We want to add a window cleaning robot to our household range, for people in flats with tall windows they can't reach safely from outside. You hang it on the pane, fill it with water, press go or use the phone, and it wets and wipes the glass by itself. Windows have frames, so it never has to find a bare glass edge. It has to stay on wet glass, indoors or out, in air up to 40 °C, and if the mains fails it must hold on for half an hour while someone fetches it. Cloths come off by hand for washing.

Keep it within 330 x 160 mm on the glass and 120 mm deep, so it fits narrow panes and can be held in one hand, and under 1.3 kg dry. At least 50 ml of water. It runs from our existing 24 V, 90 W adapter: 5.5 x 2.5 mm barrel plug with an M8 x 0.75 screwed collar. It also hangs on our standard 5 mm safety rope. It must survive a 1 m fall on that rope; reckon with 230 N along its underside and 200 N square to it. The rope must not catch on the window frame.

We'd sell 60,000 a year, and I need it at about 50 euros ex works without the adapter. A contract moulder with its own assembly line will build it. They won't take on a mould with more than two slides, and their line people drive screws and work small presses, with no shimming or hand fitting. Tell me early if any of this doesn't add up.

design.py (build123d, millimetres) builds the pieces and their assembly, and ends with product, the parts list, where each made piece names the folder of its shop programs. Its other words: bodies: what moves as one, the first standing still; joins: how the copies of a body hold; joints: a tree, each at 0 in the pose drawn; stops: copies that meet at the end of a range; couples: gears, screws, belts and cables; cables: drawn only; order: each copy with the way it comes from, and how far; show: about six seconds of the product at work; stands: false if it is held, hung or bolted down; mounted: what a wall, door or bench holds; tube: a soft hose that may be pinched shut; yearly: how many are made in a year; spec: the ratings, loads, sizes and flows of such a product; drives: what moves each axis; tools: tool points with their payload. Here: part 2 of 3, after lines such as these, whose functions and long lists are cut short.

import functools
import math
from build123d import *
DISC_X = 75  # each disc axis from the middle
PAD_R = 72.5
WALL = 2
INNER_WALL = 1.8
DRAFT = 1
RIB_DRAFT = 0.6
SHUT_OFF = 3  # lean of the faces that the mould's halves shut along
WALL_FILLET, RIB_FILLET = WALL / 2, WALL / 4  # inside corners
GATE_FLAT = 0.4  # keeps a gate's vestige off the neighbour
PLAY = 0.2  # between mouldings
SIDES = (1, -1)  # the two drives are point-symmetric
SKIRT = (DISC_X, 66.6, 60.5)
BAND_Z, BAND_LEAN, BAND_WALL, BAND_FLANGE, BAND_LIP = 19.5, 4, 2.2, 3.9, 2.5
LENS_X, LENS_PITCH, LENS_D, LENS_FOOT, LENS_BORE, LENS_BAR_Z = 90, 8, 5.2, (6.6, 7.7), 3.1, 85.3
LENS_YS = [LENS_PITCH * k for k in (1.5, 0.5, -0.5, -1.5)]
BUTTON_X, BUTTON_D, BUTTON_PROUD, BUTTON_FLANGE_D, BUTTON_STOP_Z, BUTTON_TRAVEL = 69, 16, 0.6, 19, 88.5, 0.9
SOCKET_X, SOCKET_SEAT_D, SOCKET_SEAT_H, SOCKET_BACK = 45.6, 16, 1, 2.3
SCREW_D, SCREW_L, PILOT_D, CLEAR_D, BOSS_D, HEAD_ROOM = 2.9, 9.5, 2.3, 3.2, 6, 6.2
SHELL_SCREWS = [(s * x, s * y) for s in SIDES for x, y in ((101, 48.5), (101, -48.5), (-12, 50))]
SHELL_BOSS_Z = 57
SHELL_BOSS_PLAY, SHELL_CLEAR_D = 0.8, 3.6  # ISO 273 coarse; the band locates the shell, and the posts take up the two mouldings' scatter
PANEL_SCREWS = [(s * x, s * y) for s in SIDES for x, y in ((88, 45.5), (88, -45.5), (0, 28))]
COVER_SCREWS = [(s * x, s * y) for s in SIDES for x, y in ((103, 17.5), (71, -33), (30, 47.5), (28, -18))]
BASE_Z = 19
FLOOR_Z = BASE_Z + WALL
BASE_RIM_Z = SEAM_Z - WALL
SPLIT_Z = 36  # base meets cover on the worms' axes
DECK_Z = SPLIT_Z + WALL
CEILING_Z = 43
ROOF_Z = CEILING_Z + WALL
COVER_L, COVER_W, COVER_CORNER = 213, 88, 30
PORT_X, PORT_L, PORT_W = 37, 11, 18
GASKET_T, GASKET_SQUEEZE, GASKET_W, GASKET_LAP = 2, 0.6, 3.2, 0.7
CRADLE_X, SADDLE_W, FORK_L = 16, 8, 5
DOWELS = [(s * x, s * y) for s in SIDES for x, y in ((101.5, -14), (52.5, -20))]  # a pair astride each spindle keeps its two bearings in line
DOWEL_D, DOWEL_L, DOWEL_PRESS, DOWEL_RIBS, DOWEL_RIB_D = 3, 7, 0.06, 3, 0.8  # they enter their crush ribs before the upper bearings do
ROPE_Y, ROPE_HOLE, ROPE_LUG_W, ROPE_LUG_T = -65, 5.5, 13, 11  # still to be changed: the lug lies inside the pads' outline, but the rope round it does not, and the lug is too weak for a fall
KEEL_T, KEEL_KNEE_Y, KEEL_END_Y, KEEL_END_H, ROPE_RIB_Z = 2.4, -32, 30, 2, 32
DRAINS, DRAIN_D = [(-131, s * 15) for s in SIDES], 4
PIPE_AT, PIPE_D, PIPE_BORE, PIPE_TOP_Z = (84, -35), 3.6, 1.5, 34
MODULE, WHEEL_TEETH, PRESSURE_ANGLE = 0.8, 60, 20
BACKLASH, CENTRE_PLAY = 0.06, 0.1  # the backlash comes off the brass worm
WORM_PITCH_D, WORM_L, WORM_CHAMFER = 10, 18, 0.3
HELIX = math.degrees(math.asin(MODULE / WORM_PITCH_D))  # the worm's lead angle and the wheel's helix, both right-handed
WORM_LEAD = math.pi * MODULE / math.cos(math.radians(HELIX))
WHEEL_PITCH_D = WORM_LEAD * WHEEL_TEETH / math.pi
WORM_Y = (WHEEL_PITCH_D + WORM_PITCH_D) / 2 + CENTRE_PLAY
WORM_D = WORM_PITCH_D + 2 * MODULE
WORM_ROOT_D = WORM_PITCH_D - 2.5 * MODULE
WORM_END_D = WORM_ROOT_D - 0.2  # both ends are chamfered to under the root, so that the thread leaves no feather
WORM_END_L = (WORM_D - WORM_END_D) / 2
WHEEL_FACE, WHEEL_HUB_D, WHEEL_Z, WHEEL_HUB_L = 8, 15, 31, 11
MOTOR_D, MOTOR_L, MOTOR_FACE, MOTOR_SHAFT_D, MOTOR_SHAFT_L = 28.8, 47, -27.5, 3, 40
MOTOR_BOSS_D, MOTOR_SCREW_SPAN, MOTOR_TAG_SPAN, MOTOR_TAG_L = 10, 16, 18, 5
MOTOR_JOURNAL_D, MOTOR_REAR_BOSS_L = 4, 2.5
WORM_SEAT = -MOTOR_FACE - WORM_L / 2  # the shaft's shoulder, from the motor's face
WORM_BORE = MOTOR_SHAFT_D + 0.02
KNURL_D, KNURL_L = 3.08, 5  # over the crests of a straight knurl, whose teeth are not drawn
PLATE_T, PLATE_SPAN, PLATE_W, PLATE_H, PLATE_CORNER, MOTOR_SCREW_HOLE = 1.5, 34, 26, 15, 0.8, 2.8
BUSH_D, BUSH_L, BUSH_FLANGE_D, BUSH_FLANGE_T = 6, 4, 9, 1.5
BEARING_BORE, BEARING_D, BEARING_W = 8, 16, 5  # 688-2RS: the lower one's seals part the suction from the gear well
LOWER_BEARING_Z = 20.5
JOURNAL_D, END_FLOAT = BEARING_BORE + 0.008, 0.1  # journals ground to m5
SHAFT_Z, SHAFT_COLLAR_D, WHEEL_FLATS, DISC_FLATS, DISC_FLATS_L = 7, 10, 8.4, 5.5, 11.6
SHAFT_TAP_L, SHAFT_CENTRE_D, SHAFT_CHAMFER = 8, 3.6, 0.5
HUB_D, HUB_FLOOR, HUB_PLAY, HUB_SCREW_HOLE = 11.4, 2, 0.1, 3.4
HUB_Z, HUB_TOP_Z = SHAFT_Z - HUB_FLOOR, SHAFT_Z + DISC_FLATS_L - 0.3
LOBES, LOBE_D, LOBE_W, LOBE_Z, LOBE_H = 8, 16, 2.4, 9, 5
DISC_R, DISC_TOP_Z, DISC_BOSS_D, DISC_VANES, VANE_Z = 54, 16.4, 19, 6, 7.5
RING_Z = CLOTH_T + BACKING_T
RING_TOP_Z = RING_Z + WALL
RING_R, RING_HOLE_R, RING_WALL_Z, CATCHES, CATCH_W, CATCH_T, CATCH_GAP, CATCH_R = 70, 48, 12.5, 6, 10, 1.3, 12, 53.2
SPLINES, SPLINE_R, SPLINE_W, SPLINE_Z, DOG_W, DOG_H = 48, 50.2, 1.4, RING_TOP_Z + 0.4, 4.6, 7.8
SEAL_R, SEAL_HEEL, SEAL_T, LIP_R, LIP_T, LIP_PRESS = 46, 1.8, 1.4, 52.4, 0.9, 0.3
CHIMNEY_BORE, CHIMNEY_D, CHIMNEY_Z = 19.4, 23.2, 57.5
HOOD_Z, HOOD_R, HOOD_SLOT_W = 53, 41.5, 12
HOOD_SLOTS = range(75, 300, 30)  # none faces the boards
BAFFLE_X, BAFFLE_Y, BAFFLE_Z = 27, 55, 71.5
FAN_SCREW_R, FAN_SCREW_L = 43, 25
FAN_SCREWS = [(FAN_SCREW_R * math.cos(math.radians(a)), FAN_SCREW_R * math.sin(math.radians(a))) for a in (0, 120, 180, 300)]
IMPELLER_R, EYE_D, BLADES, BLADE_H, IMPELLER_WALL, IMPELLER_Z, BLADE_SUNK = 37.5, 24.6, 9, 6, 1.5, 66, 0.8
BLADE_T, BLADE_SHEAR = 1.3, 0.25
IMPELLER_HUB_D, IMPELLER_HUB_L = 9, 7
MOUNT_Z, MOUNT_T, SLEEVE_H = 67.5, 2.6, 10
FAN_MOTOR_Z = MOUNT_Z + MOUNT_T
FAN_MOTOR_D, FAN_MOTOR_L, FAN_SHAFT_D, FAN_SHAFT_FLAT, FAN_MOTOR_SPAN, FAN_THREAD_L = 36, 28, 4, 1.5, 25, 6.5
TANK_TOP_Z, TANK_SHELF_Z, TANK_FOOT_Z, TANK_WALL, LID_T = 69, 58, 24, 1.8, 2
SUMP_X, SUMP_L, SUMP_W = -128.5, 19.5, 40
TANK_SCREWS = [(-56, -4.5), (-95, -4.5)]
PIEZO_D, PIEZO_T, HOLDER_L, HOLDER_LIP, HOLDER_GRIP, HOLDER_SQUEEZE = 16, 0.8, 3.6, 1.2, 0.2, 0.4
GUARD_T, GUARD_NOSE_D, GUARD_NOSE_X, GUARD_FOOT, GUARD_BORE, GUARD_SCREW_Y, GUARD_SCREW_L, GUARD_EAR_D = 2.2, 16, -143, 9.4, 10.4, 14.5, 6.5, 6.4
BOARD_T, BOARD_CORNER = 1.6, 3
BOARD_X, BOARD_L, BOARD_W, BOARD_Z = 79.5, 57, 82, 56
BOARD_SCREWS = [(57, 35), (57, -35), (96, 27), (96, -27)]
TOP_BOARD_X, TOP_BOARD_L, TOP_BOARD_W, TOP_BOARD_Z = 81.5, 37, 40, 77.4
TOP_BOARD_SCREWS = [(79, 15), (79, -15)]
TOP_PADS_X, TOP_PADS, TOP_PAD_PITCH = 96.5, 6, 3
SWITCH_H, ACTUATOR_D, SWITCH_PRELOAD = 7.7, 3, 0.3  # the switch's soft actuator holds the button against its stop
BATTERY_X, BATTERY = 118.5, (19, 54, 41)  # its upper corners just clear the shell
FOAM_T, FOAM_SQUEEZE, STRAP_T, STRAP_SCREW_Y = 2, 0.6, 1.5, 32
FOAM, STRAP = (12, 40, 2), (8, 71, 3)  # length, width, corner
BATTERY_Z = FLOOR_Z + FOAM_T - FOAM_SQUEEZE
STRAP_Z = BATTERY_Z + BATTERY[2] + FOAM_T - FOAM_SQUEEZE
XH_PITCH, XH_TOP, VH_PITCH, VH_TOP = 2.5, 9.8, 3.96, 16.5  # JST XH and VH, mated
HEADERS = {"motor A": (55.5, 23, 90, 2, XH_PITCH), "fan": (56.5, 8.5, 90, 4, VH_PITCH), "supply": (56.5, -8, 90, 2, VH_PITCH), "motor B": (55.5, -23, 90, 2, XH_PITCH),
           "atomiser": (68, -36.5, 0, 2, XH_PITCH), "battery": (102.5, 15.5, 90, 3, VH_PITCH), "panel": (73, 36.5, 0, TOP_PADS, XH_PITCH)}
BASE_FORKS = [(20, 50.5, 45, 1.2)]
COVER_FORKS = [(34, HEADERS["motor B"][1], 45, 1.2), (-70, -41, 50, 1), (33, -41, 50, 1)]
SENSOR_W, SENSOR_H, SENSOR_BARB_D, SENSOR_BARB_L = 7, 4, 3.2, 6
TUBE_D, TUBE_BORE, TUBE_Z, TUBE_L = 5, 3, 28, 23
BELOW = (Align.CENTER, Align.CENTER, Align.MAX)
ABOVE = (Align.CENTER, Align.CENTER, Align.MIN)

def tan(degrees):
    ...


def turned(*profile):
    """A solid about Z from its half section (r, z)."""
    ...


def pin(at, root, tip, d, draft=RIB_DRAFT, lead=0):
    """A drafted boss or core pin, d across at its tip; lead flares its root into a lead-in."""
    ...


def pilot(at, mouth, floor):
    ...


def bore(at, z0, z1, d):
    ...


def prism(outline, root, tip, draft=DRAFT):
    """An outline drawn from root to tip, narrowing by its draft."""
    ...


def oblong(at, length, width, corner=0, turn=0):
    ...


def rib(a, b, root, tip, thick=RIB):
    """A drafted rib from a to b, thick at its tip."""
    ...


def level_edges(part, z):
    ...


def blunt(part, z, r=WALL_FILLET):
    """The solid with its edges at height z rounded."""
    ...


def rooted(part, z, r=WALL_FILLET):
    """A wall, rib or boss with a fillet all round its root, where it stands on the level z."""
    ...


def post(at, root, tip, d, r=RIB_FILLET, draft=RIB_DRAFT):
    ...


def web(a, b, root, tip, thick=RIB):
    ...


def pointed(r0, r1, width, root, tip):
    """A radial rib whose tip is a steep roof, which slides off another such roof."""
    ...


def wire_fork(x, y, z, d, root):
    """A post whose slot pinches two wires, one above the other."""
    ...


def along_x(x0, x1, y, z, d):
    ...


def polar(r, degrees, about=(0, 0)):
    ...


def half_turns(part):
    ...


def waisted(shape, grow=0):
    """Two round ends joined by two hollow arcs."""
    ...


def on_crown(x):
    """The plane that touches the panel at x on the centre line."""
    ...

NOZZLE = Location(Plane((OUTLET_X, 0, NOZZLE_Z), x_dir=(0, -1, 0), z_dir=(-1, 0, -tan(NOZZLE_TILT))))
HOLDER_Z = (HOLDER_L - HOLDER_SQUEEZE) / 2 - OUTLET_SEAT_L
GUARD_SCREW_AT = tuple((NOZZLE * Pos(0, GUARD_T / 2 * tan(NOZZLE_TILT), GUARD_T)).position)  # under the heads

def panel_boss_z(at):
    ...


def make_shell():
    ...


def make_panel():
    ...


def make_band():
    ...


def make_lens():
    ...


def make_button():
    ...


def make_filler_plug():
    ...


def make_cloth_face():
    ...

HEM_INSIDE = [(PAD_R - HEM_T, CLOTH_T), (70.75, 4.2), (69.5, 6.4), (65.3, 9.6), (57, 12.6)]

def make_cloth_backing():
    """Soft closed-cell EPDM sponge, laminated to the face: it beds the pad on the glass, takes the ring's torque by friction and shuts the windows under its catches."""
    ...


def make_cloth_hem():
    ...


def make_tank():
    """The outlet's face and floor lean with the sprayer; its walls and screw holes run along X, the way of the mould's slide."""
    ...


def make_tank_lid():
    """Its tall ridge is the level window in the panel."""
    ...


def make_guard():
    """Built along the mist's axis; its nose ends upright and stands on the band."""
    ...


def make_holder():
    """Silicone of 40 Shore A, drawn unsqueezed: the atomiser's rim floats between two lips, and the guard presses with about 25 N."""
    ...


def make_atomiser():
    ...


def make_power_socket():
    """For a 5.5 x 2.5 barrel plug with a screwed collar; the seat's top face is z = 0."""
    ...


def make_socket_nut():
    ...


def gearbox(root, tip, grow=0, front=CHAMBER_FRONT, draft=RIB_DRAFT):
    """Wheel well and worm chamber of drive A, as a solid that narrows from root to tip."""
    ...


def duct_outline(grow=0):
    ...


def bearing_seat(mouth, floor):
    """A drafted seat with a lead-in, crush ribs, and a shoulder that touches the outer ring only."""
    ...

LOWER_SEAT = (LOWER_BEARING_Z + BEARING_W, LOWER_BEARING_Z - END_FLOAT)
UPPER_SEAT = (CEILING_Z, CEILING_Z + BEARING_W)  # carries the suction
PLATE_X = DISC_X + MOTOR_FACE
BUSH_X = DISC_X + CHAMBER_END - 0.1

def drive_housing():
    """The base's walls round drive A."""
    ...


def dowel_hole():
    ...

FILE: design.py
def rope_lug():
    """An eye on two deep cheeks, which run on between the pads as a keel; a rib inside ties them to the nearest screw posts."""
    foot, r = BASE_Z - ROPE_LUG_T, ROPE_LUG_W / 2
    keel = prism(oblong((0, (ROPE_Y - r + KEEL_END_Y) / 2), KEEL_END_Y - ROPE_Y + r, ROPE_LUG_W, r - 0.1, 90), BASE_Z, foot, RIB_DRAFT)
    pocket = prism(oblong((0, (ROPE_Y + r + KEEL_END_Y) / 2 - 1.6), KEEL_END_Y - ROPE_Y - r - 1.6, ROPE_LUG_W - 2 * KEEL_T, KEEL_T, 90), foot, BASE_Z, RIB_DRAFT)
    with BuildPart() as lug:
        add(rooted(keel, BASE_Z))
        split(bisect_by=Plane.XZ.offset(SKIRT[2] - BAND_WALL - 0.3), keep=Keep.BOTTOM)  # the fillet ends with the floor
        add(keel)
        add(blunt(pocket, BASE_Z), mode=Mode.SUBTRACT)
        with BuildSketch(Plane.YZ):
            Polygon((KEEL_KNEE_Y, foot), (KEEL_END_Y, BASE_Z - KEEL_END_H), (KEEL_END_Y, foot), align=None)
        extrude(amount=ROPE_LUG_W, both=True, mode=Mode.SUBTRACT)
        add(pin((0, ROPE_Y), foot, BASE_Z, ROPE_HOLE, lead=0.6), mode=Mode.SUBTRACT)
        pillar, boss = [min(screws, key=lambda at: math.dist(at, (0, ROPE_Y))) for screws in (SHELL_SCREWS, COVER_SCREWS)]
        add(web(pillar, boss, FLOOR_Z, ROPE_RIB_Z, 1.5))
    return lug.part


def make_base():
    duct_top = SPLIT_Z - GASKET_T + GASKET_SQUEEZE
    with BuildPart() as base:
        add(prism(waisted(SKIRT, -BAND_WALL - 0.15), BASE_Z, BASE_RIM_Z))
        split(bisect_by=Plane.YZ.offset(DISC_X + SKIRT[1] - BAND_WALL - 0.15 - GATE_FLAT), keep=Keep.BOTTOM)  # flat for the gate
        add(blunt(prism(waisted(SKIRT, -BAND_WALL - 0.15 - INNER_WALL), BASE_RIM_Z, FLOOR_Z), FLOOR_Z), mode=Mode.SUBTRACT)
        # Duct between the two ports
        add(rooted(prism(duct_outline(INNER_WALL + 0.1), FLOOR_Z, duct_top, RIB_DRAFT), FLOOR_Z))
        add(blunt(prism(duct_outline(), duct_top, FLOOR_Z, RIB_DRAFT), FLOOR_Z), mode=Mode.SUBTRACT)
        add(half_turns(drive_housing()))
        # Bosses for the cover, hollow posts that reach up to the shell, and posts for the battery strap
        add([post(at, FLOOR_Z, SPLIT_Z, BOSS_D) for at in COVER_SCREWS + DOWELS])
        add([post(at, FLOOR_Z, SHELL_BOSS_Z + 1.2, HEAD_ROOM + 3.2, WALL_FILLET) for at in SHELL_SCREWS])
        add([post((BATTERY_X, s * STRAP_SCREW_Y), FLOOR_Z, STRAP_Z, BOSS_D) for s in SIDES])
        for s in SIDES:  # battery pocket
            x, y = BATTERY_X + s * (BATTERY[0] / 2 + 1.2), s * (BATTERY[1] / 2 + 1.2)
            add(web((x, -13), (x, 13), FLOOR_Z, SPLIT_Z - 3, 1.5))
            add(web((BATTERY_X - 7, y), (BATTERY_X + 7, y), FLOOR_Z, SPLIT_Z - 3, 1.5))
            add(web((BATTERY_X, y), (BATTERY_X, s * STRAP_SCREW_Y), FLOOR_Z, SPLIT_Z - 3.5))
            add(web((SUMP_X + SUMP_L / 2, s * 10), (SUMP_X + SUMP_L - 3, s * 10), FLOOR_Z, TANK_FOOT_Z))  # the tank stands on these
        add([wire_fork(*fork, FLOOR_Z) for fork in BASE_FORKS])
        add(post(PIPE_AT, FLOOR_Z, PIPE_TOP_Z, PIPE_D))  # tapping for the pressure sensor
        # Underside: rings that centre the lip seals, and the lug for the safety rope
        add([Pos(s * DISC_X, 0) * turned((SEAL_R - 1.4, BASE_Z), (SEAL_R - 1.3, BASE_Z - 1.2), (SEAL_R - 0.1, BASE_Z - 1.2), (SEAL_R, BASE_Z)) for s in SIDES])
        add(rope_lug())
        # Holes
        add(half_turns(bearing_seat(*LOWER_SEAT)), mode=Mode.SUBTRACT)
        add([bore((s * DISC_X, 0), BASE_Z, FLOOR_Z, SHAFT_COLLAR_D + 2) for s in SIDES], mode=Mode.SUBTRACT)
        add([prism(oblong((s * PORT_X, 0), PORT_W, PORT_L, 4, 90), BASE_Z, FLOOR_Z + WALL_FILLET, 0) for s in SIDES], mode=Mode.SUBTRACT)
        add([pilot(at, SPLIT_Z, FLOOR_Z) for at in COVER_SCREWS], mode=Mode.SUBTRACT)
        add([Pos(*at) * dowel_hole() for at in DOWELS], mode=Mode.SUBTRACT)
        add([bore(at, BASE_Z, FLOOR_Z, DRAIN_D) for at in DRAINS], mode=Mode.SUBTRACT)
        add([hole for at in SHELL_SCREWS for hole in (pin(at, BASE_Z, SHELL_BOSS_Z - WALL, HEAD_ROOM), bore(at, SHELL_BOSS_Z - WALL, SHELL_BOSS_Z, SHELL_CLEAR_D), pin(at, SHELL_BOSS_Z + 1.2, SHELL_BOSS_Z, BOSS_D + SHELL_BOSS_PLAY, lead=0.3))], mode=Mode.SUBTRACT)
        add([hole for s in SIDES for hole in post_holes((BATTERY_X, s * STRAP_SCREW_Y), BASE_Z, STRAP_Z)], mode=Mode.SUBTRACT)
        add(pin(PIPE_AT, PIPE_TOP_Z, BASE_Z, PIPE_BORE - 0.2), mode=Mode.SUBTRACT)
    return base.part


def post_holes(at, foot, top):
    """A tall post's pilot hole, and the core that hollows it from below."""
    return [pilot(at, top, top - SCREW_L - 0.5), pin(at, foot, top - SCREW_L - 2, 2.8)]


def saddle(d):
    """A length of the arch over motor A, d across."""
    with BuildPart() as part:
        add(along_x(CRADLE_X - SADDLE_W, CRADLE_X + SADDLE_W, WORM_Y, SPLIT_Z, d))
        add(prism(oblong((CRADLE_X, WORM_Y), SADDLE_W, 2 * MOTOR_D), SPLIT_Z, SPLIT_Z + MOTOR_D, SHUT_OFF), mode=Mode.INTERSECT)
    return part.part


def gear_dome():
    """The cover's walls and roof over drive A; the worm chamber is cut off open, and the motor plate closes it."""
    with BuildPart() as dome:
        add(rooted(blunt(gearbox(DECK_Z, ROOF_Z, INNER_WALL + 0.1, MOTOR_FACE - WALL), ROOF_Z, 1.5 * INNER_WALL), DECK_Z))
        add(prism(oblong((PLATE_X + PLATE_T + 0.3 - FORK_L, WORM_Y), 2 * FORK_L, MOTOR_D + 1), ROOF_Z, DECK_Z, RIB_DRAFT), mode=Mode.SUBTRACT)
    return dome.part


def make_cover():
    tank_seat = TANK_TOP_Z - WALL
    window = (PLATE_X - MOTOR_L - 1, PLATE_X + PLATE_T + 0.1)
    with BuildPart() as cover:
        with BuildSketch(Plane.XY.offset(SPLIT_Z)):
            RectangleRounded(COVER_L, COVER_W, COVER_CORNER)
            for s in SIDES:  # wings outside the motors
                add([oblong((s * 43, s * 36), 94, 22, 2.5), oblong((s * 58, s * 40.5), 64, 22, 4)])
            for s in SIDES:  # windows for the motors, each side of a saddle
                for x0, x1 in ((window[0], CRADLE_X - SADDLE_W / 2), (CRADLE_X + SADDLE_W / 2, window[1])):
                    add(oblong((s * (x0 + x1) / 2, s * WORM_Y), x1 - x0, MOTOR_D + 0.6), mode=Mode.SUBTRACT)
                add(oblong((s * window[0], s * WORM_Y), 2 * (MOTOR_TAG_L + 4), MOTOR_TAG_SPAN + 5, 2), mode=Mode.SUBTRACT)  # for its tags
            with Locations(*COVER_SCREWS):
                Circle(CLEAR_D / 2, mode=Mode.SUBTRACT)
            with Locations(PIPE_AT):
                Circle(TUBE_D / 2 + 1, mode=Mode.SUBTRACT)
        extrude(amount=WALL)
        add(half_turns(gear_dome()))
        add(half_turns(saddle(MOTOR_D + 2 * WALL)))
        add(half_turns(prism(oblong((BUSH_X + 2.8, WORM_Y), 3, BUSH_D + 1.2), DECK_Z, SPLIT_Z + BUSH_D / 2 + 1.6)))  # cap over the bush
        add([post((s * DISC_X, 0), ROOF_Z, CEILING_Z + BEARING_W + 2.6, BEARING_D + 4, WALL_FILLET) for s in SIDES])
        add(post((0, 0), DECK_Z, CHIMNEY_Z, CHIMNEY_D, WALL_FILLET))
        add([post(at, DECK_Z, HOOD_Z, BOSS_D) for at in FAN_SCREWS])
        add([post(at, root, BOARD_Z, BOSS_D) for at, root in zip(BOARD_SCREWS, (ROOF_Z, DECK_Z, DECK_Z, DECK_Z))])
        add([post(at, ROOF_Z, tank_seat, BOSS_D) for at in TANK_SCREWS])
        add([wire_fork(*fork, DECK_Z) for fork in COVER_FORKS])
        add([pin(at, SPLIT_Z, SPLIT_Z - DOWEL_L, DOWEL_D) for at in DOWELS])
        # Rooms and holes
        add(half_turns(blunt(gearbox(SPLIT_Z, CEILING_Z, front=MOTOR_FACE), CEILING_Z, INNER_WALL / 2)), mode=Mode.SUBTRACT)
        add(half_turns(along_x(CRADLE_X - SADDLE_W, CRADLE_X + SADDLE_W, WORM_Y, SPLIT_Z, MOTOR_D)), mode=Mode.SUBTRACT)
        add(half_turns(along_x(BUSH_X - 1, BUSH_X + BUSH_L - 1.2, WORM_Y, SPLIT_Z, BUSH_D)), mode=Mode.SUBTRACT)
        add(half_turns(bearing_seat(*UPPER_SEAT)), mode=Mode.SUBTRACT)
        add(pin((0, 0), CHIMNEY_Z, SPLIT_Z, CHIMNEY_BORE), mode=Mode.SUBTRACT)
        add([pilot(at, HOOD_Z, DECK_Z) for at in FAN_SCREWS], mode=Mode.SUBTRACT)
        add([hole for at in BOARD_SCREWS for hole in post_holes(at, SPLIT_Z, BOARD_Z)], mode=Mode.SUBTRACT)
        add([hole for at in TANK_SCREWS for hole in post_holes(at, SPLIT_Z, tank_seat)], mode=Mode.SUBTRACT)
    return cover.part


def make_gasket():
    """Drawn unsqueezed."""
    with BuildPart() as gasket:
        with BuildSketch():
            add(duct_outline(GASKET_W - GASKET_LAP))
            add(duct_outline(-GASKET_LAP), mode=Mode.SUBTRACT)
        extrude(amount=GASKET_T)
    return gasket.part


# ---------------------------------------------------------------- disc drive

def make_motor_plate():
    with BuildPart() as plate:
        with BuildSketch() as outline:
            Rectangle(PLATE_W, PLATE_H)
            Rectangle(PLATE_SPAN, PLATE_H / 2, align=(Align.CENTER, Align.MAX))
            fillet(outline.vertices(), PLATE_CORNER)
            Circle((MOTOR_BOSS_D + 0.1) / 2, mode=Mode.SUBTRACT)
            with GridLocations(MOTOR_SCREW_SPAN, 1, 2, 1):
                Circle(MOTOR_SCREW_HOLE / 2, mode=Mode.SUBTRACT)
        extrude(amount=PLATE_T)
    return plate.part


WORM_GROOVE_TIP = WORM_LEAD / 2 + BACKLASH - (WORM_PITCH_D - WORM_ROOT_D) * tan(PRESSURE_ANGLE)


def make_worm():
    """Single start, right hand; a groove faces +X at mid length. It slips over the shaft's tip and is pressed over the knurl only, with about 400 N, up to the shoulder."""
    over = WORM_D / 2 + 0.1
    mouth = WORM_GROOVE_TIP / 2 + (over - WORM_ROOT_D / 2) * tan(PRESSURE_ANGLE)
    with BuildPart() as groove:
        with BuildSketch(Plane.XZ):
            Polygon((WORM_ROOT_D / 2, -WORM_GROOVE_TIP / 2), (over, -mouth), (over, mouth), (WORM_ROOT_D / 2, WORM_GROOVE_TIP / 2), align=None)
        sweep(path=Edge.make_helix(WORM_LEAD, WORM_LEAD, WORM_PITCH_D / 2), is_frenet=True)
    with BuildPart() as worm:
        add(Rot(0, 0, 77) * turned((WORM_BORE / 2 + WORM_CHAMFER, 0), (WORM_END_D / 2, 0), (WORM_D / 2, WORM_END_L), (WORM_D / 2, WORM_L - WORM_END_L), (WORM_END_D / 2, WORM_L),
                                   (WORM_BORE / 2, WORM_L), (WORM_BORE / 2, WORM_CHAMFER)))
        for k in range(-5, 5):
            add(Pos(0, 0, WORM_L / 2 + k * WORM_LEAD) * groove.part, mode=Mode.SUBTRACT)
    return worm.part


def flatted(d, flats):
    with BuildSketch() as sketch:
        Circle(d / 2)
        Rectangle(d + 1, flats, mode=Mode.INTERSECT)
    return sketch.sketch


WHEEL_TEETH_Z = (SPLIT_Z - WHEEL_FACE / 2 - WHEEL_Z, SPLIT_Z + WHEEL_FACE / 2 - WHEEL_Z)


def wheel_outline(z):
    """The teeth at height z, turned along their helix; one faces the worm at mid height."""
    pitch_r, alpha = WHEEL_PITCH_D / 2, math.atan(tan(PRESSURE_ANGLE) / math.cos(math.radians(HELIX)))
    involute = lambda a: math.tan(a) - a
    half = lambda r: math.degrees(WORM_LEAD / 4 / pitch_r + involute(alpha) - involute(math.acos(pitch_r * math.cos(alpha) / r)))
    radii, step = (pitch_r - 1.25 * MODULE, pitch_r, pitch_r + MODULE), 360 / WHEEL_TEETH
    with BuildSketch() as sketch:
        with BuildLine():
            for k in range(WHEEL_TEETH):
                up, down = [[polar(r, k * step + s * half(r)) for r in radii] for s in (-1, 1)]
                ThreePointArc(*up)
                Line(up[-1], down[-1])
                ThreePointArc(*down[::-1])
                Line(down[0], polar(radii[0], (k + 1) * step - half(radii[0])))
        make_face()
    return Pos(0, 0, z) * Rot(0, 0, math.degrees((z + WHEEL_Z - SPLIT_Z) * tan(HELIX) / pitch_r)) * sketch.sketch


def make_worm_wheel(hobbed=True):
    """Moulded as a plain blank, then hobbed to the worm's helix. It runs in 2 g of PAO grease with PTFE, and its flanks bed in on the worm."""
    (low, high), root_r = WHEEL_TEETH_Z, WHEEL_PITCH_D / 2 - 1.25 * MODULE
    with BuildPart() as wheel:
        if hobbed:
            loft([wheel_outline(z) for z in (low, high)], ruled=True)
        else:
            add(bore((0, 0), low, high, WHEEL_PITCH_D + 2 * MODULE))
        middle = (low + high) / 2
        add([pin((0, 0), z, middle + s * 1.2, 2 * (root_r - 2.2), 3) for z, s in ((low, -1), (high, 1))], mode=Mode.SUBTRACT)
        add([pin((0, 0), middle, z, WHEEL_HUB_D - 0.4, DRAFT) for z in (0, WHEEL_HUB_L)])
        add(prism(flatted(SHAFT_COLLAR_D - 0.06, WHEEL_FLATS - 0.06), 0, WHEEL_HUB_L, 0), mode=Mode.SUBTRACT)
        add(turned((0, 0), (SHAFT_COLLAR_D / 2 + 0.4, 0), (WHEEL_FLATS / 2 + 0.3, 0.5), (0, 0.5)) & prism(flatted(SHAFT_COLLAR_D + 1, WHEEL_FLATS + 0.5), 0, 1, 0), mode=Mode.SUBTRACT)
    return wheel.part


SHAFT_COLLAR = (LOWER_BEARING_Z + BEARING_W - SHAFT_Z, CEILING_Z - SHAFT_Z)
SHAFT_L = CEILING_Z + BEARING_W - SHAFT_Z
SHAFT_PROFILE = [(JOURNAL_D / 2 - SHAFT_CHAMFER, 0), (JOURNAL_D / 2, SHAFT_CHAMFER), (JOURNAL_D / 2, SHAFT_COLLAR[0]), (SHAFT_COLLAR_D / 2, SHAFT_COLLAR[0]),
                 (SHAFT_COLLAR_D / 2, SHAFT_COLLAR[1] - 0.3), (SHAFT_COLLAR_D / 2 - 0.3, SHAFT_COLLAR[1]), (JOURNAL_D / 2, SHAFT_COLLAR[1]), (JOURNAL_D / 2, SHAFT_L - SHAFT_CHAMFER), (JOURNAL_D / 2 - SHAFT_CHAMFER, SHAFT_L)]


def make_disc_shaft():
    """Flats drive wheel and disc; a knurl on the collar keeps the wheel from riding up. Its teeth are not drawn."""
    with BuildPart() as shaft:
        add(turned((0, 0), *SHAFT_PROFILE, (0, SHAFT_L)))
        for flats, z0, z1 in ((DISC_FLATS, 0, DISC_FLATS_L), (WHEEL_FLATS, WHEEL_Z - SHAFT_Z, SHAFT_L)):
            with Locations(*[(0, s * (flats + 3) / 2, z0) for s in SIDES]):
                Box(SHAFT_COLLAR_D, 3, z1 - z0, align=ABOVE, mode=Mode.SUBTRACT)
        add(turned((0, 0), (SHAFT_CENTRE_D / 2, 0), (1.5, (SHAFT_CENTRE_D / 2 - 1.5) / tan(30)), (1.5, SHAFT_TAP_L), (1.25, SHAFT_TAP_L), (1.25, SHAFT_TAP_L + 2), (0, SHAFT_TAP_L + 2.75)), mode=Mode.SUBTRACT)  # M3
    return shaft.part


def make_drive_motor():
    """395 can with a flux ring; its face is z = 0."""
    with BuildPart() as motor:
        Cylinder(MOTOR_D / 2, MOTOR_L - 4, align=BELOW)
        fillet(motor.faces().sort_by(Axis.Z)[-1].edges(), 0.9)
        Cylinder(MOTOR_D / 2 - 1, MOTOR_L, align=BELOW)
        Cylinder(MOTOR_BOSS_D / 2, MOTOR_L + MOTOR_REAR_BOSS_L, align=BELOW)
        Cylinder(MOTOR_BOSS_D / 2, 2, align=ABOVE)
        with Locations(*[(s * MOTOR_TAG_SPAN / 2, 0, -MOTOR_L) for s in SIDES]):
            Box(0.4, 2.8, MOTOR_TAG_L, align=BELOW)
        Hole(MOTOR_JOURNAL_D / 2 + 0.02)
        add([bore((s * MOTOR_SCREW_SPAN / 2, 0), -4, 0, 2.5) for s in SIDES], mode=Mode.SUBTRACT)
    return motor.part


def make_drive_motor_shaft():
    """Its rear end lies open in the motor's boss, where the press's anvil bears, so that no force passes the motor's bearings."""
    with BuildPart() as shaft:
        add(bore((0, 0), -MOTOR_L - MOTOR_REAR_BOSS_L, WORM_SEAT, MOTOR_JOURNAL_D))
        add(bore((0, 0), WORM_SEAT, MOTOR_SHAFT_L, MOTOR_SHAFT_D))
        chamfer(shaft.faces().sort_by(Axis.Z)[-1].edges(), 0.3)
        add(bore((0, 0), WORM_SEAT, WORM_SEAT + KNURL_L, KNURL_D))
    return shaft.part


def make_bush():
    """The flange stands on z = 0."""
    with BuildPart() as bush:
        add(bore((0, 0), BUSH_FLANGE_T - BUSH_L, 0, BUSH_D))
        Cylinder(BUSH_FLANGE_D / 2, BUSH_FLANGE_T, align=ABOVE)
        Hole(MOTOR_SHAFT_D / 2 + 0.02)
    return bush.part


def make_bearing_inner():
    with BuildPart() as ring:
        Cylinder(5.3, BEARING_W, align=ABOVE)
        Hole(BEARING_BORE / 2)
    return ring.part


def make_bearing_outer():
    with BuildPart() as ring:
        Cylinder(BEARING_D / 2, BEARING_W, align=ABOVE)
        chamfer(ring.edges().filter_by(GeomType.CIRCLE), 0.2)
        Hole(5.35)
    return ring.part


# ---------------------------------------------------------------- disc and cloth ring

def hub_outline():
    with BuildSketch() as sketch:
        Circle(HUB_D / 2)
        with PolarLocations(LOBE_D / 4, LOBES):
            SlotOverall(LOBE_D / 2, LOBE_W)
    return sketch.sketch


def hub_body():
    with BuildPart() as body:
        add(bore((0, 0), HUB_Z, HUB_TOP_Z, HUB_D))
        add(prism(hub_outline(), LOBE_Z, LOBE_Z + LOBE_H, 0))
    return body.part


def hub_socket():
    with BuildPart() as socket:
        add(prism(flatted(JOURNAL_D + HUB_PLAY, DISC_FLATS + HUB_PLAY), SHAFT_Z, HUB_TOP_Z, 0))
        add(prism(flatted(JOURNAL_D + HUB_PLAY + 0.8, DISC_FLATS + HUB_PLAY + 0.8), HUB_TOP_Z, HUB_TOP_Z - 0.4, 45))
    return socket.part


def make_disc_hub():
    """The shaft's flats and the end screw bear on steel only; the lobes pass 2 N m to the disc that is moulded round them at 4 MPa."""
    with BuildPart() as hub:
        add(hub_body())
        add(hub_socket(), mode=Mode.SUBTRACT)
        Hole(HUB_SCREW_HOLE / 2)
    return hub.part


def make_disc():
    deck = DISC_TOP_Z - WALL
    with BuildPart() as disc:
        add(turned((0, deck), (DISC_R - WALL - 0.2, deck), (DISC_R - INNER_WALL, RING_TOP_Z), (DISC_R, RING_TOP_Z), (DISC_R - 0.2, DISC_TOP_Z - 0.65), (DISC_R - 0.85, DISC_TOP_Z), (0, DISC_TOP_Z)))
        fillet(level_edges(disc.part, deck), WALL_FILLET)
        with BuildSketch(Plane.XY.offset(deck)) as windows:
            Circle(SEAL_R - 4)
            Circle(DISC_BOSS_D - 3, mode=Mode.SUBTRACT)
            with PolarLocations(DISC_R / 2, DISC_VANES):
                Rectangle(DISC_R, 9, mode=Mode.SUBTRACT)
            fillet(windows.vertices(), 2.5)
        extrude(amount=WALL, mode=Mode.SUBTRACT)
        add(post((0, 0), deck, LOBE_Z - WALL, DISC_BOSS_D, WALL_FILLET, DRAFT))
        add([web(polar(DISC_BOSS_D / 2 - 1, a), polar(DISC_R - 1.5, a), deck, VANE_Z) for a in range(0, 360, 360 // DISC_VANES)])
        # Pointed splines all round inside the rim take the ring's dogs, however the ring is turned
        spline = pointed(SPLINE_R, DISC_R - 1.4, SPLINE_W, deck, SPLINE_Z) - pin((0, 0), RING_TOP_Z, deck, 2 * SPLINE_R)
        add([Rot(0, 0, k * 360 / SPLINES) * spline for k in range(SPLINES)])
        add(hub_body(), mode=Mode.SUBTRACT)
    return disc.part


def catch_window(k, top, reach=0):
    """Where the mould reaches up through the ring's floor to form a barb."""
    with BuildPart() as window:
        inner = [(CATCH_R - (DISC_TOP_Z - z) * tan(SHUT_OFF), z) for z in (top, RING_Z)]
        add(turned(*inner, (DISC_R + 0.5 + reach, RING_Z), (DISC_R + 0.5 + reach, top)))
        add(catch_width(), mode=Mode.INTERSECT)
    return Rot(0, 0, k * 360 / CATCHES) * window.part


def catch_width():
    return prism(oblong((DISC_R, 0), 12, CATCH_W), RING_Z, BASE_Z, SHUT_OFF)


def make_ring():
    """The catches snap over the disc's edge at any angle. Pointed dogs turn the ring by half a spline's pitch at most, and carry its torque."""
    inner, outer, barb, back = DISC_R + 0.3, DISC_R + 2.1, DISC_TOP_Z, DISC_R + 0.5 + CATCH_T
    with BuildPart() as dog:
        add(pointed(RING_HOLE_R, DISC_R, DOG_W, RING_TOP_Z, RING_TOP_Z + DOG_H))
        add(turned((SPLINE_R - 0.6, RING_TOP_Z), (DISC_R - WALL, RING_TOP_Z), (DISC_R - WALL - 0.9, RING_TOP_Z + DOG_H), (SPLINE_R - 0.4, RING_TOP_Z + DOG_H)), mode=Mode.INTERSECT)
    with BuildPart() as catch:
        add(turned((DISC_R + 0.5, RING_Z), (back, RING_Z), (back - 0.2, barb + 1.8), (inner + 0.3, barb + 1.8), (CATCH_R, barb + 0.3), (CATCH_R, barb), (inner + 0.04, barb - 1.14)))
        add(catch_width(), mode=Mode.INTERSECT)
    with BuildPart() as ring:
        add(turned((inner, RING_TOP_Z), (outer, RING_TOP_Z), (outer - 0.1, RING_WALL_Z), (inner + 0.6, RING_WALL_Z), (inner + 0.1, RING_WALL_Z - 0.5)))
        add([Rot(0, 0, k * 360 / CATCHES) * prism(oblong((DISC_R, 0), 12, CATCH_GAP + 0.2), RING_WALL_Z, RING_TOP_Z, RIB_DRAFT) for k in range(CATCHES)], mode=Mode.SUBTRACT)
        add(turned((RING_HOLE_R, RING_Z), (RING_R, RING_Z), (RING_R, RING_TOP_Z), (RING_R - 1.3, RING_TOP_Z + 1.4), (RING_R - 2.4, RING_TOP_Z + 1.4), (RING_R - 2.6, RING_TOP_Z), (RING_HOLE_R, RING_TOP_Z)))
        with BuildPart(mode=Mode.PRIVATE) as gusset:  # holds the hem in shape
            add(rib((outer - 0.6, 0), (RING_R - 2, 0), RING_TOP_Z, RING_WALL_Z, 1.1))
            add(turned((0, RING_TOP_Z), (RING_R, RING_TOP_Z), *[(r - 0.2, z - 0.2) for r, z in HEM_INSIDE[2:]], (0, RING_WALL_Z)), mode=Mode.INTERSECT)
        add([Rot(0, 0, (k + 0.5) * 360 / CATCHES + a) * gusset.part for k in range(CATCHES) for a in (-15, 15)])
        add([catch_window(k, RING_TOP_Z) for k in range(CATCHES)], mode=Mode.SUBTRACT)
        add([Rot(0, 0, k * 360 / CATCHES) * catch.part for k in range(CATCHES)])
        add([Rot(0, 0, (k + 0.5) * 360 / CATCHES + 180 / SPLINES) * dog.part for k in range(CATCHES)])
    return ring.part


LIP_Z = DISC_TOP_Z - LIP_PRESS - BASE_Z  # the lip's tip, from the base's underside


def make_disc_seal():
    """A thin, limp lip of self-lubricating EPDM, drawn unbent; only its edge touches the disc.
    Bent by LIP_PRESS it presses with 1 N, and suction adds 1.8 N: at a friction of 0.5 it drags 0.07 N m."""
    heel = SEAL_R + SEAL_HEEL
    with BuildPart() as seal:
        add(turned((SEAL_R, 0), (heel, 0), (heel, LIP_T - SEAL_T), (LIP_R, LIP_Z + LIP_T), (LIP_R, LIP_Z), (heel, -SEAL_T), (SEAL_R, -SEAL_T)))
    return seal.part


# ---------------------------------------------------------------- fan

def fan_plate():
    with BuildSketch() as sketch:
        Circle(HOOD_R)
        with Locations(*FAN_SCREWS):
            Circle(BOSS_D / 2 + 0.6)
    return sketch.sketch


def make_hood():
    """Shut toward the boards, and with a baffle out to the shell on each side: the damp air leaves over the motors and through the grips."""
    floor = HOOD_Z + INNER_WALL
    with BuildPart() as hood:
        add(rib((BAFFLE_X, -BAFFLE_Y), (BAFFLE_X, BAFFLE_Y), HOOD_Z, BAFFLE_Z))
        add(bore((0, 0), HOOD_Z, MOUNT_Z, 2 * HOOD_R - WALL), mode=Mode.SUBTRACT)
        add(pin((0, 0), BAFFLE_Z, MOUNT_Z, 2 * (HOOD_R + PLAY), DRAFT), mode=Mode.SUBTRACT)
        add(blunt(turned((0, HOOD_Z), (HOOD_R, HOOD_Z), (HOOD_R - 0.25, MOUNT_Z), (HOOD_R - WALL + 0.2, MOUNT_Z), (HOOD_R - WALL, floor), (0, floor)), floor))
        add([Rot(0, 0, a) * prism(oblong((HOOD_R, 0), 10, HOOD_SLOT_W), MOUNT_Z, floor + 1.5) for a in HOOD_SLOTS], mode=Mode.SUBTRACT)
        add([pin(at, HOOD_Z, MOUNT_Z, BOSS_D + 0.4, DRAFT) for at in FAN_SCREWS])
        add([pin(at, MOUNT_Z, HOOD_Z, CLEAR_D) for at in FAN_SCREWS], mode=Mode.SUBTRACT)
        add(pin((0, 0), HOOD_Z, floor, CHIMNEY_D + 0.5, 0), mode=Mode.SUBTRACT)
    return hood.part

def make_fan_mount():
    """Its plate is closed, so that no loom can reach the impeller."""
    top = FAN_MOTOR_Z + SLEEVE_H
    with BuildPart() as mount:
        add(prism(fan_plate(), MOUNT_Z, FAN_MOTOR_Z, 0))
        add(post((0, 0), FAN_MOTOR_Z, top, FAN_MOTOR_D + 4.2, WALL_FILLET))
        with BuildPart(mode=Mode.PRIVATE) as stays:
            add([web(polar(FAN_MOTOR_D / 2 + 1, a), polar(HOOD_R - 4, a), FAN_MOTOR_Z, top, 1.5) for a in range(0, 360, 60)])
            add(turned((0, FAN_MOTOR_Z), (HOOD_R - 2.5, FAN_MOTOR_Z), (FAN_MOTOR_D / 2 + 1.5, top - 1), (0, top - 1)), mode=Mode.INTERSECT)
        add(stays.part)
        add(turned((HOOD_R - WALL - 1.3, MOUNT_Z), (HOOD_R - WALL - 1.2, MOUNT_Z - 1.2), (HOOD_R - WALL - 0.2, MOUNT_Z - 1.2), (HOOD_R - WALL, MOUNT_Z)))  # pilot in the hood
        add(blunt(pin((0, 0), top, FAN_MOTOR_Z, FAN_MOTOR_D + PLAY, lead=0.5), FAN_MOTOR_Z, RIB_FILLET), mode=Mode.SUBTRACT)  # the motor's chamfer clears the fillet
        add(bore((0, 0), MOUNT_Z, FAN_MOTOR_Z, 10), mode=Mode.SUBTRACT)
        add([bore(at, MOUNT_Z, FAN_MOTOR_Z, CLEAR_D) for at in FAN_SCREWS], mode=Mode.SUBTRACT)
        add([Pos(s * FAN_MOTOR_SPAN / 2, 0, MOUNT_Z) * turned((0, 0), (3.36, 0), (1.7, 1.66), (1.7, MOUNT_T), (0, MOUNT_T)) for s in SIDES], mode=Mode.SUBTRACT)
    return mount.part


BLADE_TOP_Z = IMPELLER_Z - IMPELLER_WALL
SHROUD_Z = BLADE_TOP_Z - BLADE_H


def blade_outline(thick):
    """One backward-curved blade; the fan turns the way that tightens its nut."""
    with BuildSketch() as sketch:
        SlotArc(Edge.make_three_point_arc(polar(EYE_D / 2 + 2.2, 0), polar(23.5, 33), polar(IMPELLER_R - 1.5, 55)), thick)
    return sketch.sketch


def fan_seat(grow=0):
    with BuildSketch() as sketch:
        Circle(FAN_SHAFT_D / 2 + grow)
        with Locations((FAN_SHAFT_FLAT + grow + 1, 0)):
            Rectangle(2, 2 * FAN_SHAFT_D, mode=Mode.SUBTRACT)
    return sketch.sketch


def make_impeller():
    with BuildPart() as impeller:
        add(bore((0, 0), BLADE_TOP_Z, IMPELLER_Z, 2 * IMPELLER_R))
        add(post((0, 0), BLADE_TOP_Z, IMPELLER_Z - IMPELLER_HUB_L, IMPELLER_HUB_D - 0.8, IMPELLER_WALL / 2, 3))
        blade = rooted(prism(blade_outline(BLADE_T), BLADE_TOP_Z, SHROUD_Z - BLADE_SUNK, DRAFT), BLADE_TOP_Z, IMPELLER_WALL / 2)
        add([Rot(0, 0, k * 360 / BLADES) * blade for k in range(BLADES)])
        add(prism(fan_seat(0.03), IMPELLER_Z - IMPELLER_HUB_L, IMPELLER_Z, 0), mode=Mode.SUBTRACT)
    return impeller.part


def make_shroud():
    """The balancing dimples, 4 across and up to 0.8 deep, go into its free face at the rim, between the blades; they differ in each fan and are not drawn."""
    eye, under = EYE_D / 2, SHROUD_Z - IMPELLER_WALL - 0.2
    with BuildPart() as shroud:
        add(turned((eye, under - 1.3), (eye + 1.4, under - 1.3), (eye + 1.5, under), (IMPELLER_R, under), (IMPELLER_R, SHROUD_Z), (eye + 0.7, SHROUD_Z), (eye, SHROUD_Z - 0.7)))
        # Shear joints, drawn as moulded: each blade's tip finds a lead-in, and melts into a groove that is narrower than it
        tip = BLADE_T - 2 * (BLADE_H + BLADE_SUNK) * tan(DRAFT)
        groove = [prism(blade_outline(tip + PLAY), SHROUD_Z, SHROUD_Z - PLAY, 0), prism(blade_outline(tip - BLADE_SHEAR), SHROUD_Z, SHROUD_Z - BLADE_SUNK, 0)]
        add([Rot(0, 0, k * 360 / BLADES) * step for k in range(BLADES) for step in groove], mode=Mode.SUBTRACT)
    return shroud.part


def make_fan_motor():
    """Its face is z = 0, and the shaft points down."""
    with BuildPart() as motor:
        Cylinder(FAN_MOTOR_D / 2, FAN_MOTOR_L, align=ABOVE)
        chamfer(motor.edges().filter_by(GeomType.CIRCLE), 0.6)
        add(bore((0, 0), 0, FAN_MOTOR_L - 3, 6.04), mode=Mode.SUBTRACT)
        add([bore((s * FAN_MOTOR_SPAN / 2, 0), 0, 5, 3) for s in SIDES], mode=Mode.SUBTRACT)
    return motor.part


def make_fan_motor_shaft():
    shoulder = IMPELLER_Z - FAN_MOTOR_Z
    seat = shoulder - IMPELLER_HUB_L
    with BuildPart() as shaft:
        add(bore((0, 0), shoulder, FAN_MOTOR_L - 3.1, 6))
        add(prism(fan_seat(), seat - FAN_THREAD_L, shoulder, 0))
    return shaft.part


# ---------------------------------------------------------------- electrics

def board(length, width, middle, holes):
    with BuildPart() as part:
        with BuildSketch():
            add(oblong((middle, 0), length, width, BOARD_CORNER))
            with Locations(*holes):
                Circle(CLEAR_D / 2, mode=Mode.SUBTRACT)
        extrude(amount=BOARD_T)
    return part.part


def make_main_board():
    """Conformally coated after test, but for its sockets, its buzzer and the pressure sensor; the coat is not drawn."""
    with BuildPart() as main:
        add(board(BOARD_L, BOARD_W, BOARD_X, BOARD_SCREWS))
        for x, y, _, ways, pitch in HEADERS.values():
            if pitch == VH_PITCH:
                with Locations((x, y)), GridLocations(1, pitch, 1, ways):
                    Hole(1.7 / 2)  # for the power headers' pins
    return main.part


def make_top_board():
    return board(TOP_BOARD_L, TOP_BOARD_W, TOP_BOARD_X, TOP_BOARD_SCREWS)


def make_switch_body():
    with BuildPart() as body:
        Box(6.2, 6.2, 3.2, align=ABOVE)
        add(bore((0, 0), 1, 3.2, ACTUATOR_D + PLAY), mode=Mode.SUBTRACT)
        with GridLocations(1, 4, 1, 2):
            Box(6.8, 0.8, 0.3, align=ABOVE)
    return body.part


def make_switch_plunger():
    with BuildPart() as plunger:
        add(bore((0, 0), 1 + BUTTON_TRAVEL, SWITCH_H - SWITCH_PRELOAD, ACTUATOR_D))
    return plunger.part


def make_header(ways):
    """JST XH; a slot in one wall keys the plug. Its pins are left out."""
    span = (ways - 1) * XH_PITCH
    with BuildPart() as header:
        Box(span + 4.9, 5.8, 7, align=ABOVE)
        with Locations((0, 0, 2.2)):
            Box(span + 3.3, 4.2, 5, align=ABOVE, mode=Mode.SUBTRACT)
        with Locations((0, -2.5, 3)):
            Box(1.6, 2, 4, align=ABOVE, mode=Mode.SUBTRACT)
    return header.part


def make_plug(ways):
    span = (ways - 1) * XH_PITCH
    with BuildPart() as plug:
        with Locations((0, 0, 2.2)):
            Box(span + 3.3, 4.24, XH_TOP - 2.2, align=ABOVE)
        with Locations((0, -2.3, 3.2)):
            Box(1.4, 0.8, XH_TOP - 3.2, align=ABOVE)
        with Locations((0, 0, XH_TOP)):
            Box(span + 4.8, 4.24, 1, align=BELOW)
    return plug.part


def make_power_header(ways):
    """JST VH, 10 A: base, square pins and the wall that the plug's latch hooks on."""
    span = (ways - 1) * VH_PITCH
    with BuildPart() as header:
        with Locations((0, -1.4)):
            Box(span + 3.9, 6.8, 3.2, align=ABOVE)
        with Locations((0, 2.85)):
            Box(span + 1.5, 1.7, 9.4, align=ABOVE)
        with GridLocations(VH_PITCH, 1, ways, 1):
            Box(1.14, 1.14, 10.9, align=ABOVE)
    return header.part


def make_power_plug(ways):
    """JST VHR; its latch is left out."""
    with BuildPart() as plug:
        with Locations((0, -1.3, 3.2)):
            Box((ways - 1) * VH_PITCH + 3.9, 6.4, VH_TOP - 3.2, align=ABOVE)
        with GridLocations(VH_PITCH, 1, ways, 1):
            Box(1.1, 1.1, 11.5, align=ABOVE, mode=Mode.SUBTRACT)
    return plug.part


def make_pressure_sensor():
    with BuildPart() as sensor:
        Box(SENSOR_W, SENSOR_W, SENSOR_H, align=BELOW)
        add(bore((0, 0), -SENSOR_H - SENSOR_BARB_L, -SENSOR_H, SENSOR_BARB_D))
        add(bore((0, 0), -SENSOR_H - SENSOR_BARB_L, -2, 1.2), mode=Mode.SUBTRACT)
    return sensor.part


def make_sensor_tube():
    with BuildPart() as tube:
        Cylinder(TUBE_D / 2, TUBE_L, align=ABOVE)
        Hole(TUBE_BORE / 2)
    return tube.part


def make_battery():
    with BuildPart() as pack:
        Box(*BATTERY, align=ABOVE)
        fillet(pack.edges().filter_by(Axis.Z), 2.5)
    return pack.part


def make_battery_foam():
    """Drawn unsqueezed."""
    with BuildPart() as foam:
        with BuildSketch():
            RectangleRounded(*FOAM)
        extrude(amount=FOAM_T)
    return foam.part


def make_battery_strap():
    with BuildPart() as strap:
        with BuildSketch():
            RectangleRounded(*STRAP)
            with GridLocations(1, 2 * STRAP_SCREW_Y, 1, 2):
                Circle(CLEAR_D / 2, mode=Mode.SUBTRACT)
        extrude(amount=STRAP_T)
    return strap.part


def make_pan_screw(d, length, head, height, point=0):
    with BuildPart() as screw:
        tip = [(0.1 * d, -length), (d / 2, point - length)] if point else [(0.38 * d, -length), (d / 2, 0.12 * d - length)]
        add(turned((0, -length), *tip, (d / 2, 0), (head / 2, 0), (head / 2, 0.5 * height), (0.32 * head, height), (0, height)))
        for turn in (0, 90):
            add(prism(oblong((0, 0), 0.5 * head, 0.2 * d, turn=turn), height, 0.45 * height, 0), mode=Mode.SUBTRACT)
    return screw.part


def make_countersunk_screw():
    """ISO 10642 M3 x 6."""
    with BuildPart() as screw:
        add(turned((0, -6), (1.2, -6), (1.5, -5.7), (1.5, -1.86), (3.36, 0), (0, 0)))
        with BuildSketch():
            RegularPolygon(1, 6, major_radius=False)
        extrude(amount=-1.3, mode=Mode.SUBTRACT)
    return screw.part


def make_fan_nut():
    """ISO 10511 M4, with a nylon insert."""
    with BuildPart() as nut:
        with BuildSketch():
            RegularPolygon(3.5, 6, major_radius=False)
            Circle(2, mode=Mode.SUBTRACT)
        extrude(amount=3.2)
        add(turned((2, 3.2), (3.3, 3.2), (2.8, 5), (2, 5)))
    return nut.part


# ---------------------------------------------------------------- places

ON_GLASS = Location(Plane((0, 0, DISC_X + PAD_R), x_dir=(0, 0, 1), z_dir=(0, -1, 0)))  # upright on a window, button end up
DRIVES = [ON_GLASS * Rot(0, 0, turn) for turn in (0, 180)]
DISCS = [drive * Pos(DISC_X, 0) for drive in DRIVES]
MOTORS = [drive * Location(Plane((PLATE_X, WORM_Y, SPLIT_Z), x_dir=(0, 1, 0), z_dir=(1, 0, 0))) for drive in DRIVES]
SPRAYER = ON_GLASS * NOZZLE
SEAT = on_crown(SOCKET_X).offset(SOCKET_SEAT_H)
FLIP = Rot(180, 0, 0)
BOARD_TOP_Z = BOARD_Z + BOARD_T


def at(x, y, z=0):
    return ON_GLASS * Pos(x, y, z)


def headers(ways, pitch=XH_PITCH):
    return [at(x, y, BOARD_TOP_Z) * Rot(0, 0, turn) for x, y, turn, n, p in HEADERS.values() if (n, p) == (ways, pitch)]


def spot(*point):
    return [round(v, 3) for v in (ON_GLASS * Pos(*point)).position]


def on_nozzle(*point):
    return tuple((NOZZLE * Pos(*point)).position)


def way(*direction):
    return [round(a - b, 3) for a, b in zip(spot(*direction), spot(0, 0, 0))]


if __name__ == "__main__":
    inner, outer, lens, foam = make_bearing_inner(), make_bearing_outer(), make_lens(), make_battery_foam()
    screw = make_pan_screw(SCREW_D, SCREW_L, 5.5, 2.4, 2.3)
    face, backing, hem, ring, disc, seal = make_cloth_face(), make_cloth_backing(), make_cloth_hem(), make_ring(), make_disc(), make_disc_seal()
    shaft, wheel, worm, bush, plate = make_disc_shaft(), make_worm_wheel(), make_worm(), make_bush(), make_motor_plate()
    motor, motor_shaft = make_drive_motor(), make_drive_motor_shaft()
    assembly = Compound(children=[
        *[place * face for place in DISCS],  # Cloth face
        *[place * backing for place in DISCS],  # Cloth backing
        *[place * hem for place in DISCS],  # Cloth hem
        *[place * ring for place in DISCS],  # Cloth ring
        *[place * disc for place in DISCS],  # Disc
        *[place * make_disc_hub() for place in DISCS],  # Disc hub
        *[place * Pos(0, 0, HUB_Z) * FLIP * make_pan_screw(3, 8, 5.6, 2.4) for place in DISCS],  # Disc screw
        *[place * Pos(0, 0, SHAFT_Z) * shaft for place in DISCS],  # Disc shaft
        *[place * Pos(0, 0, WHEEL_Z) * wheel for place in DISCS],  # Worm wheel
        *[place * Pos(0, 0, z) * inner for place in DISCS for z in (LOWER_BEARING_Z, CEILING_Z)],  # Bearing inner
        *[place * Pos(0, 0, z) * outer for place in DISCS for z in (LOWER_BEARING_Z, CEILING_Z)],  # Bearing outer
        *[place * Pos(0, 0, BASE_Z) * seal for place in DISCS],  # Disc seal
        ON_GLASS * make_base(),  # Base-1
        *[place * motor for place in MOTORS],  # Drive motor
        *[place * motor_shaft for place in MOTORS],  # Drive motor shaft
        *[place * plate for place in MOTORS],  # Motor plate
        *[place * Pos(s * MOTOR_SCREW_SPAN / 2, 0, PLATE_T) * make_pan_screw(2.5, 5, 5, 2.1) for place in MOTORS for s in SIDES],  # Motor screw
        *[place * Pos(0, 0, WORM_SEAT) * Rot(0, 0, 180) * worm for place in MOTORS],  # Worm
        *[place * Pos(0, 0, BUSH_X - PLATE_X) * FLIP * bush for place in MOTORS],  # Worm bush
        at(0, 0, SPLIT_Z - GASKET_T) * make_gasket(),  # Duct gasket-1
        ON_GLASS * make_cover(),  # Cover-1
        *[at(*p, DECK_Z) * screw for p in COVER_SCREWS],  # Cover screw
        ON_GLASS * make_hood(),  # Hood-1
        ON_GLASS * make_fan_mount(),  # Fan mount-1
        at(0, 0, FAN_MOTOR_Z) * make_fan_motor(),  # Fan motor-1
        at(0, 0, FAN_MOTOR_Z) * make_fan_motor_shaft(),  # Fan motor shaft-1
        *[at(s * FAN_MOTOR_SPAN / 2, 0, MOUNT_Z) * FLIP * make_countersunk_screw() for s in SIDES],  # Fan motor screw
        ON_GLASS * make_impeller(),  # Impeller-1
        ON_GLASS * make_shroud(),  # Impeller shroud-1
        at(0, 0, IMPELLER_Z - IMPELLER_HUB_L) * FLIP * make_fan_nut(),  # Impeller nut-1
        *[at(*p, FAN_MOTOR_Z) * make_pan_screw(SCREW_D, FAN_SCREW_L, 5.5, 2.4, 2.3) for p in FAN_SCREWS],  # Fan screw
        ON_GLASS * make_tank(),  # Tank-1
        ON_GLASS * make_tank_lid(),  # Tank lid-1
        ON_GLASS * make_filler_plug(),  # Filler plug-1
        SPRAYER * Pos(0, 0, HOLDER_Z) * make_holder(),  # Atomiser holder-1
        SPRAYER * Pos(0, 0, HOLDER_Z + PIEZO_T / 2) * make_atomiser(),  # Atomiser-1
        SPRAYER * make_guard(),  # Sprayer guard-1
        *[at(*GUARD_SCREW_AT) * Pos(0, s * GUARD_SCREW_Y) * Rot(0, -90, 0) * make_pan_screw(2.2, GUARD_SCREW_L, 4.2, 1.8, 1.8) for s in SIDES],  # Guard screw
        *[at(*p, TANK_TOP_Z) * screw for p in TANK_SCREWS],  # Tank screw
        at(BATTERY_X, 0, BATTERY_Z) * make_battery(),  # Battery-1
        *[at(BATTERY_X, 0, z) * foam for z in (FLOOR_Z, STRAP_Z - FOAM_T)],  # Battery foam
        at(BATTERY_X, 0, STRAP_Z) * make_battery_strap(),  # Battery strap-1
        *[at(BATTERY_X, s * STRAP_SCREW_Y, STRAP_Z + STRAP_T) * screw for s in SIDES],  # Strap screw
        at(0, 0, BOARD_Z) * make_main_board(),  # Main board-1
        *[at(*p, BOARD_TOP_Z) * screw for p in BOARD_SCREWS],  # Board screw
        at(*PIPE_AT, BOARD_Z) * make_pressure_sensor(),  # Pressure sensor-1
        at(*PIPE_AT, TUBE_Z) * make_sensor_tube(),  # Sensor tube-1
        *[place * make_header(2) for place in headers(2)],  # Two-way header
        *[place * make_plug(2) for place in headers(2)],  # Two-way plug
        headers(3, VH_PITCH)[0] * make_power_header(3),  # Battery header-1
        headers(3, VH_PITCH)[0] * make_power_plug(3),  # Battery plug-1
        headers(4, VH_PITCH)[0] * make_power_header(4),  # Fan header-1
        headers(4, VH_PITCH)[0] * make_power_plug(4),  # Fan plug-1
        headers(TOP_PADS)[0] * make_header(TOP_PADS),  # Panel header-1
        headers(TOP_PADS)[0] * make_plug(TOP_PADS),  # Panel plug-1
        headers(2, VH_PITCH)[0] * make_power_header(2),  # Supply header-1
        headers(2, VH_PITCH)[0] * make_power_plug(2),  # Supply plug-1
        ON_GLASS * make_band(),  # Rim band-1
        ON_GLASS * make_shell(),  # Shell-1
        *[at(*p, SHELL_BOSS_Z - WALL) * FLIP * screw for p in SHELL_SCREWS],  # Shell screw
        ON_GLASS * make_panel(),  # Top panel-1
        *[at(*p, panel_boss_z(p) - WALL) * FLIP * screw for p in PANEL_SCREWS],  # Panel screw
        at(LENS_X, LENS_YS[0]) * lens,  # Red lens-1
        at(LENS_X, LENS_YS[1]) * lens,  # Blue-green lens-1
        at(LENS_X, LENS_YS[2]) * lens,  # Amber lens-1
        at(LENS_X, LENS_YS[3]) * lens,  # White lens-1
        at(BUTTON_X, 0) * make_button(),  # Button-1
        at(0, 0, TOP_BOARD_Z) * make_top_board(),  # Top board-1
        at(BUTTON_X, 0, TOP_BOARD_Z + BOARD_T) * make_switch_body(),  # Switch body-1
        at(BUTTON_X, 0, TOP_BOARD_Z + BOARD_T) * make_switch_plunger(),  # Switch plunger-1
        *[at(*p, TOP_BOARD_Z) * FLIP * screw for p in TOP_BOARD_SCREWS],  # Top board screw
        ON_GLASS * Location(SEAT) * make_power_socket(),  # Power socket-1
        ON_GLASS * Location(SEAT) * make_socket_nut(),  # Socket nut-1
    ])


# ---------------------------------------------------------------- product

def made(folder, material, finish, **more):
    return {"folder": folder, "material": material, "finish": finish, **more}


def bought(name, material, finish, grams, *threads):
    return {"bought": name, "material": material, "finish": finish, "grams": grams, **({"threads": list(threads)} if threads else {})}


def thread(male, d, pitch, z0, z1, x=0):
    return {"male": male, "d": d, "pitch": pitch, "from": [x, 0, z0], "to": [x, 0, z1]}


def copies(name, count):
    return [f"{name}-{k + 1}" for k in range(count)]


def put(names, direction=(0, 0, 1), travel=60):
    return {"put": [names] if isinstance(names, str) else names, "from": way(*direction), "travel": travel}


def loom(d, colours, *corners):
    """Wires side by side along corners (point, step from wire to wire), each corner rounded."""
    wires = []
    for k, colour in enumerate(colours):
        path = [Vector(point) + Vector(step) * (k - (len(colours) - 1) / 2) for point, step in corners]
        legs = [(b - a).normalized() for a, b in zip(path, path[1:])]
        through = [(path[0], legs[0])]
        for corner, before, after in zip(path[1:], legs, legs[1:]):
            reach = max(3.2 * d * tan(before.get_angle(after) / 2), 2)
            through += [(corner - before * reach, before), (corner + after * reach, after)]
        through.append((path[-1], legs[-1]))
        wires.append({"d": d, "finish": f"{colour} plastic", "through": [["body", spot(*p), way(*t)] for p, t in through]})
    return wires


def into(name, high=6.4):
    """A loom's last two corners, down into that plug."""
    x, y, turn, _, pitch = HEADERS[name]
    step, top = (0, pitch, 0) if turn else (pitch, 0, 0), BOARD_TOP_Z + (XH_TOP if pitch == XH_PITCH else VH_TOP)
    return [((x, y, top + high), step), ((x, y, top), step)]


DOWN = (0, 0, -1)
TAG_X, TAG_Z, RISER_X, LOOP_Z = PLATE_X - MOTOR_L - MOTOR_TAG_L + 1, SPLIT_Z + 1.4, 45.5, BOARD_TOP_Z + XH_TOP + 6.4
(LOOM_A_Y, LOOM_Z), LOOM_B_Y, (MIST_Y, MIST_Z), PANEL_LOOM_Z = BASE_FORKS[0][1:3], COVER_FORKS[0][1], COVER_FORKS[1][1:3], LOOP_Z - 1.5
FAN_LOOM_Y, BATTERY_LOOM_Y = HEADERS["fan"][1], HEADERS["battery"][1]
PLUGS = {"Two-way": ("JST XH 2-way", 3), "Battery": ("JST VH 3-way", 1), "Fan": ("JST VH 4-way", 1), "Panel": ("JST XH 6-way", 1), "Supply": ("JST VH 2-way", 1)}
SCREWS = {"Cover screw": len(COVER_SCREWS), "Tank screw": 2, "Strap screw": 2, "Board screw": 4, "Shell screw": len(SHELL_SCREWS), "Panel screw": len(PANEL_SCREWS), "Top board screw": 2}
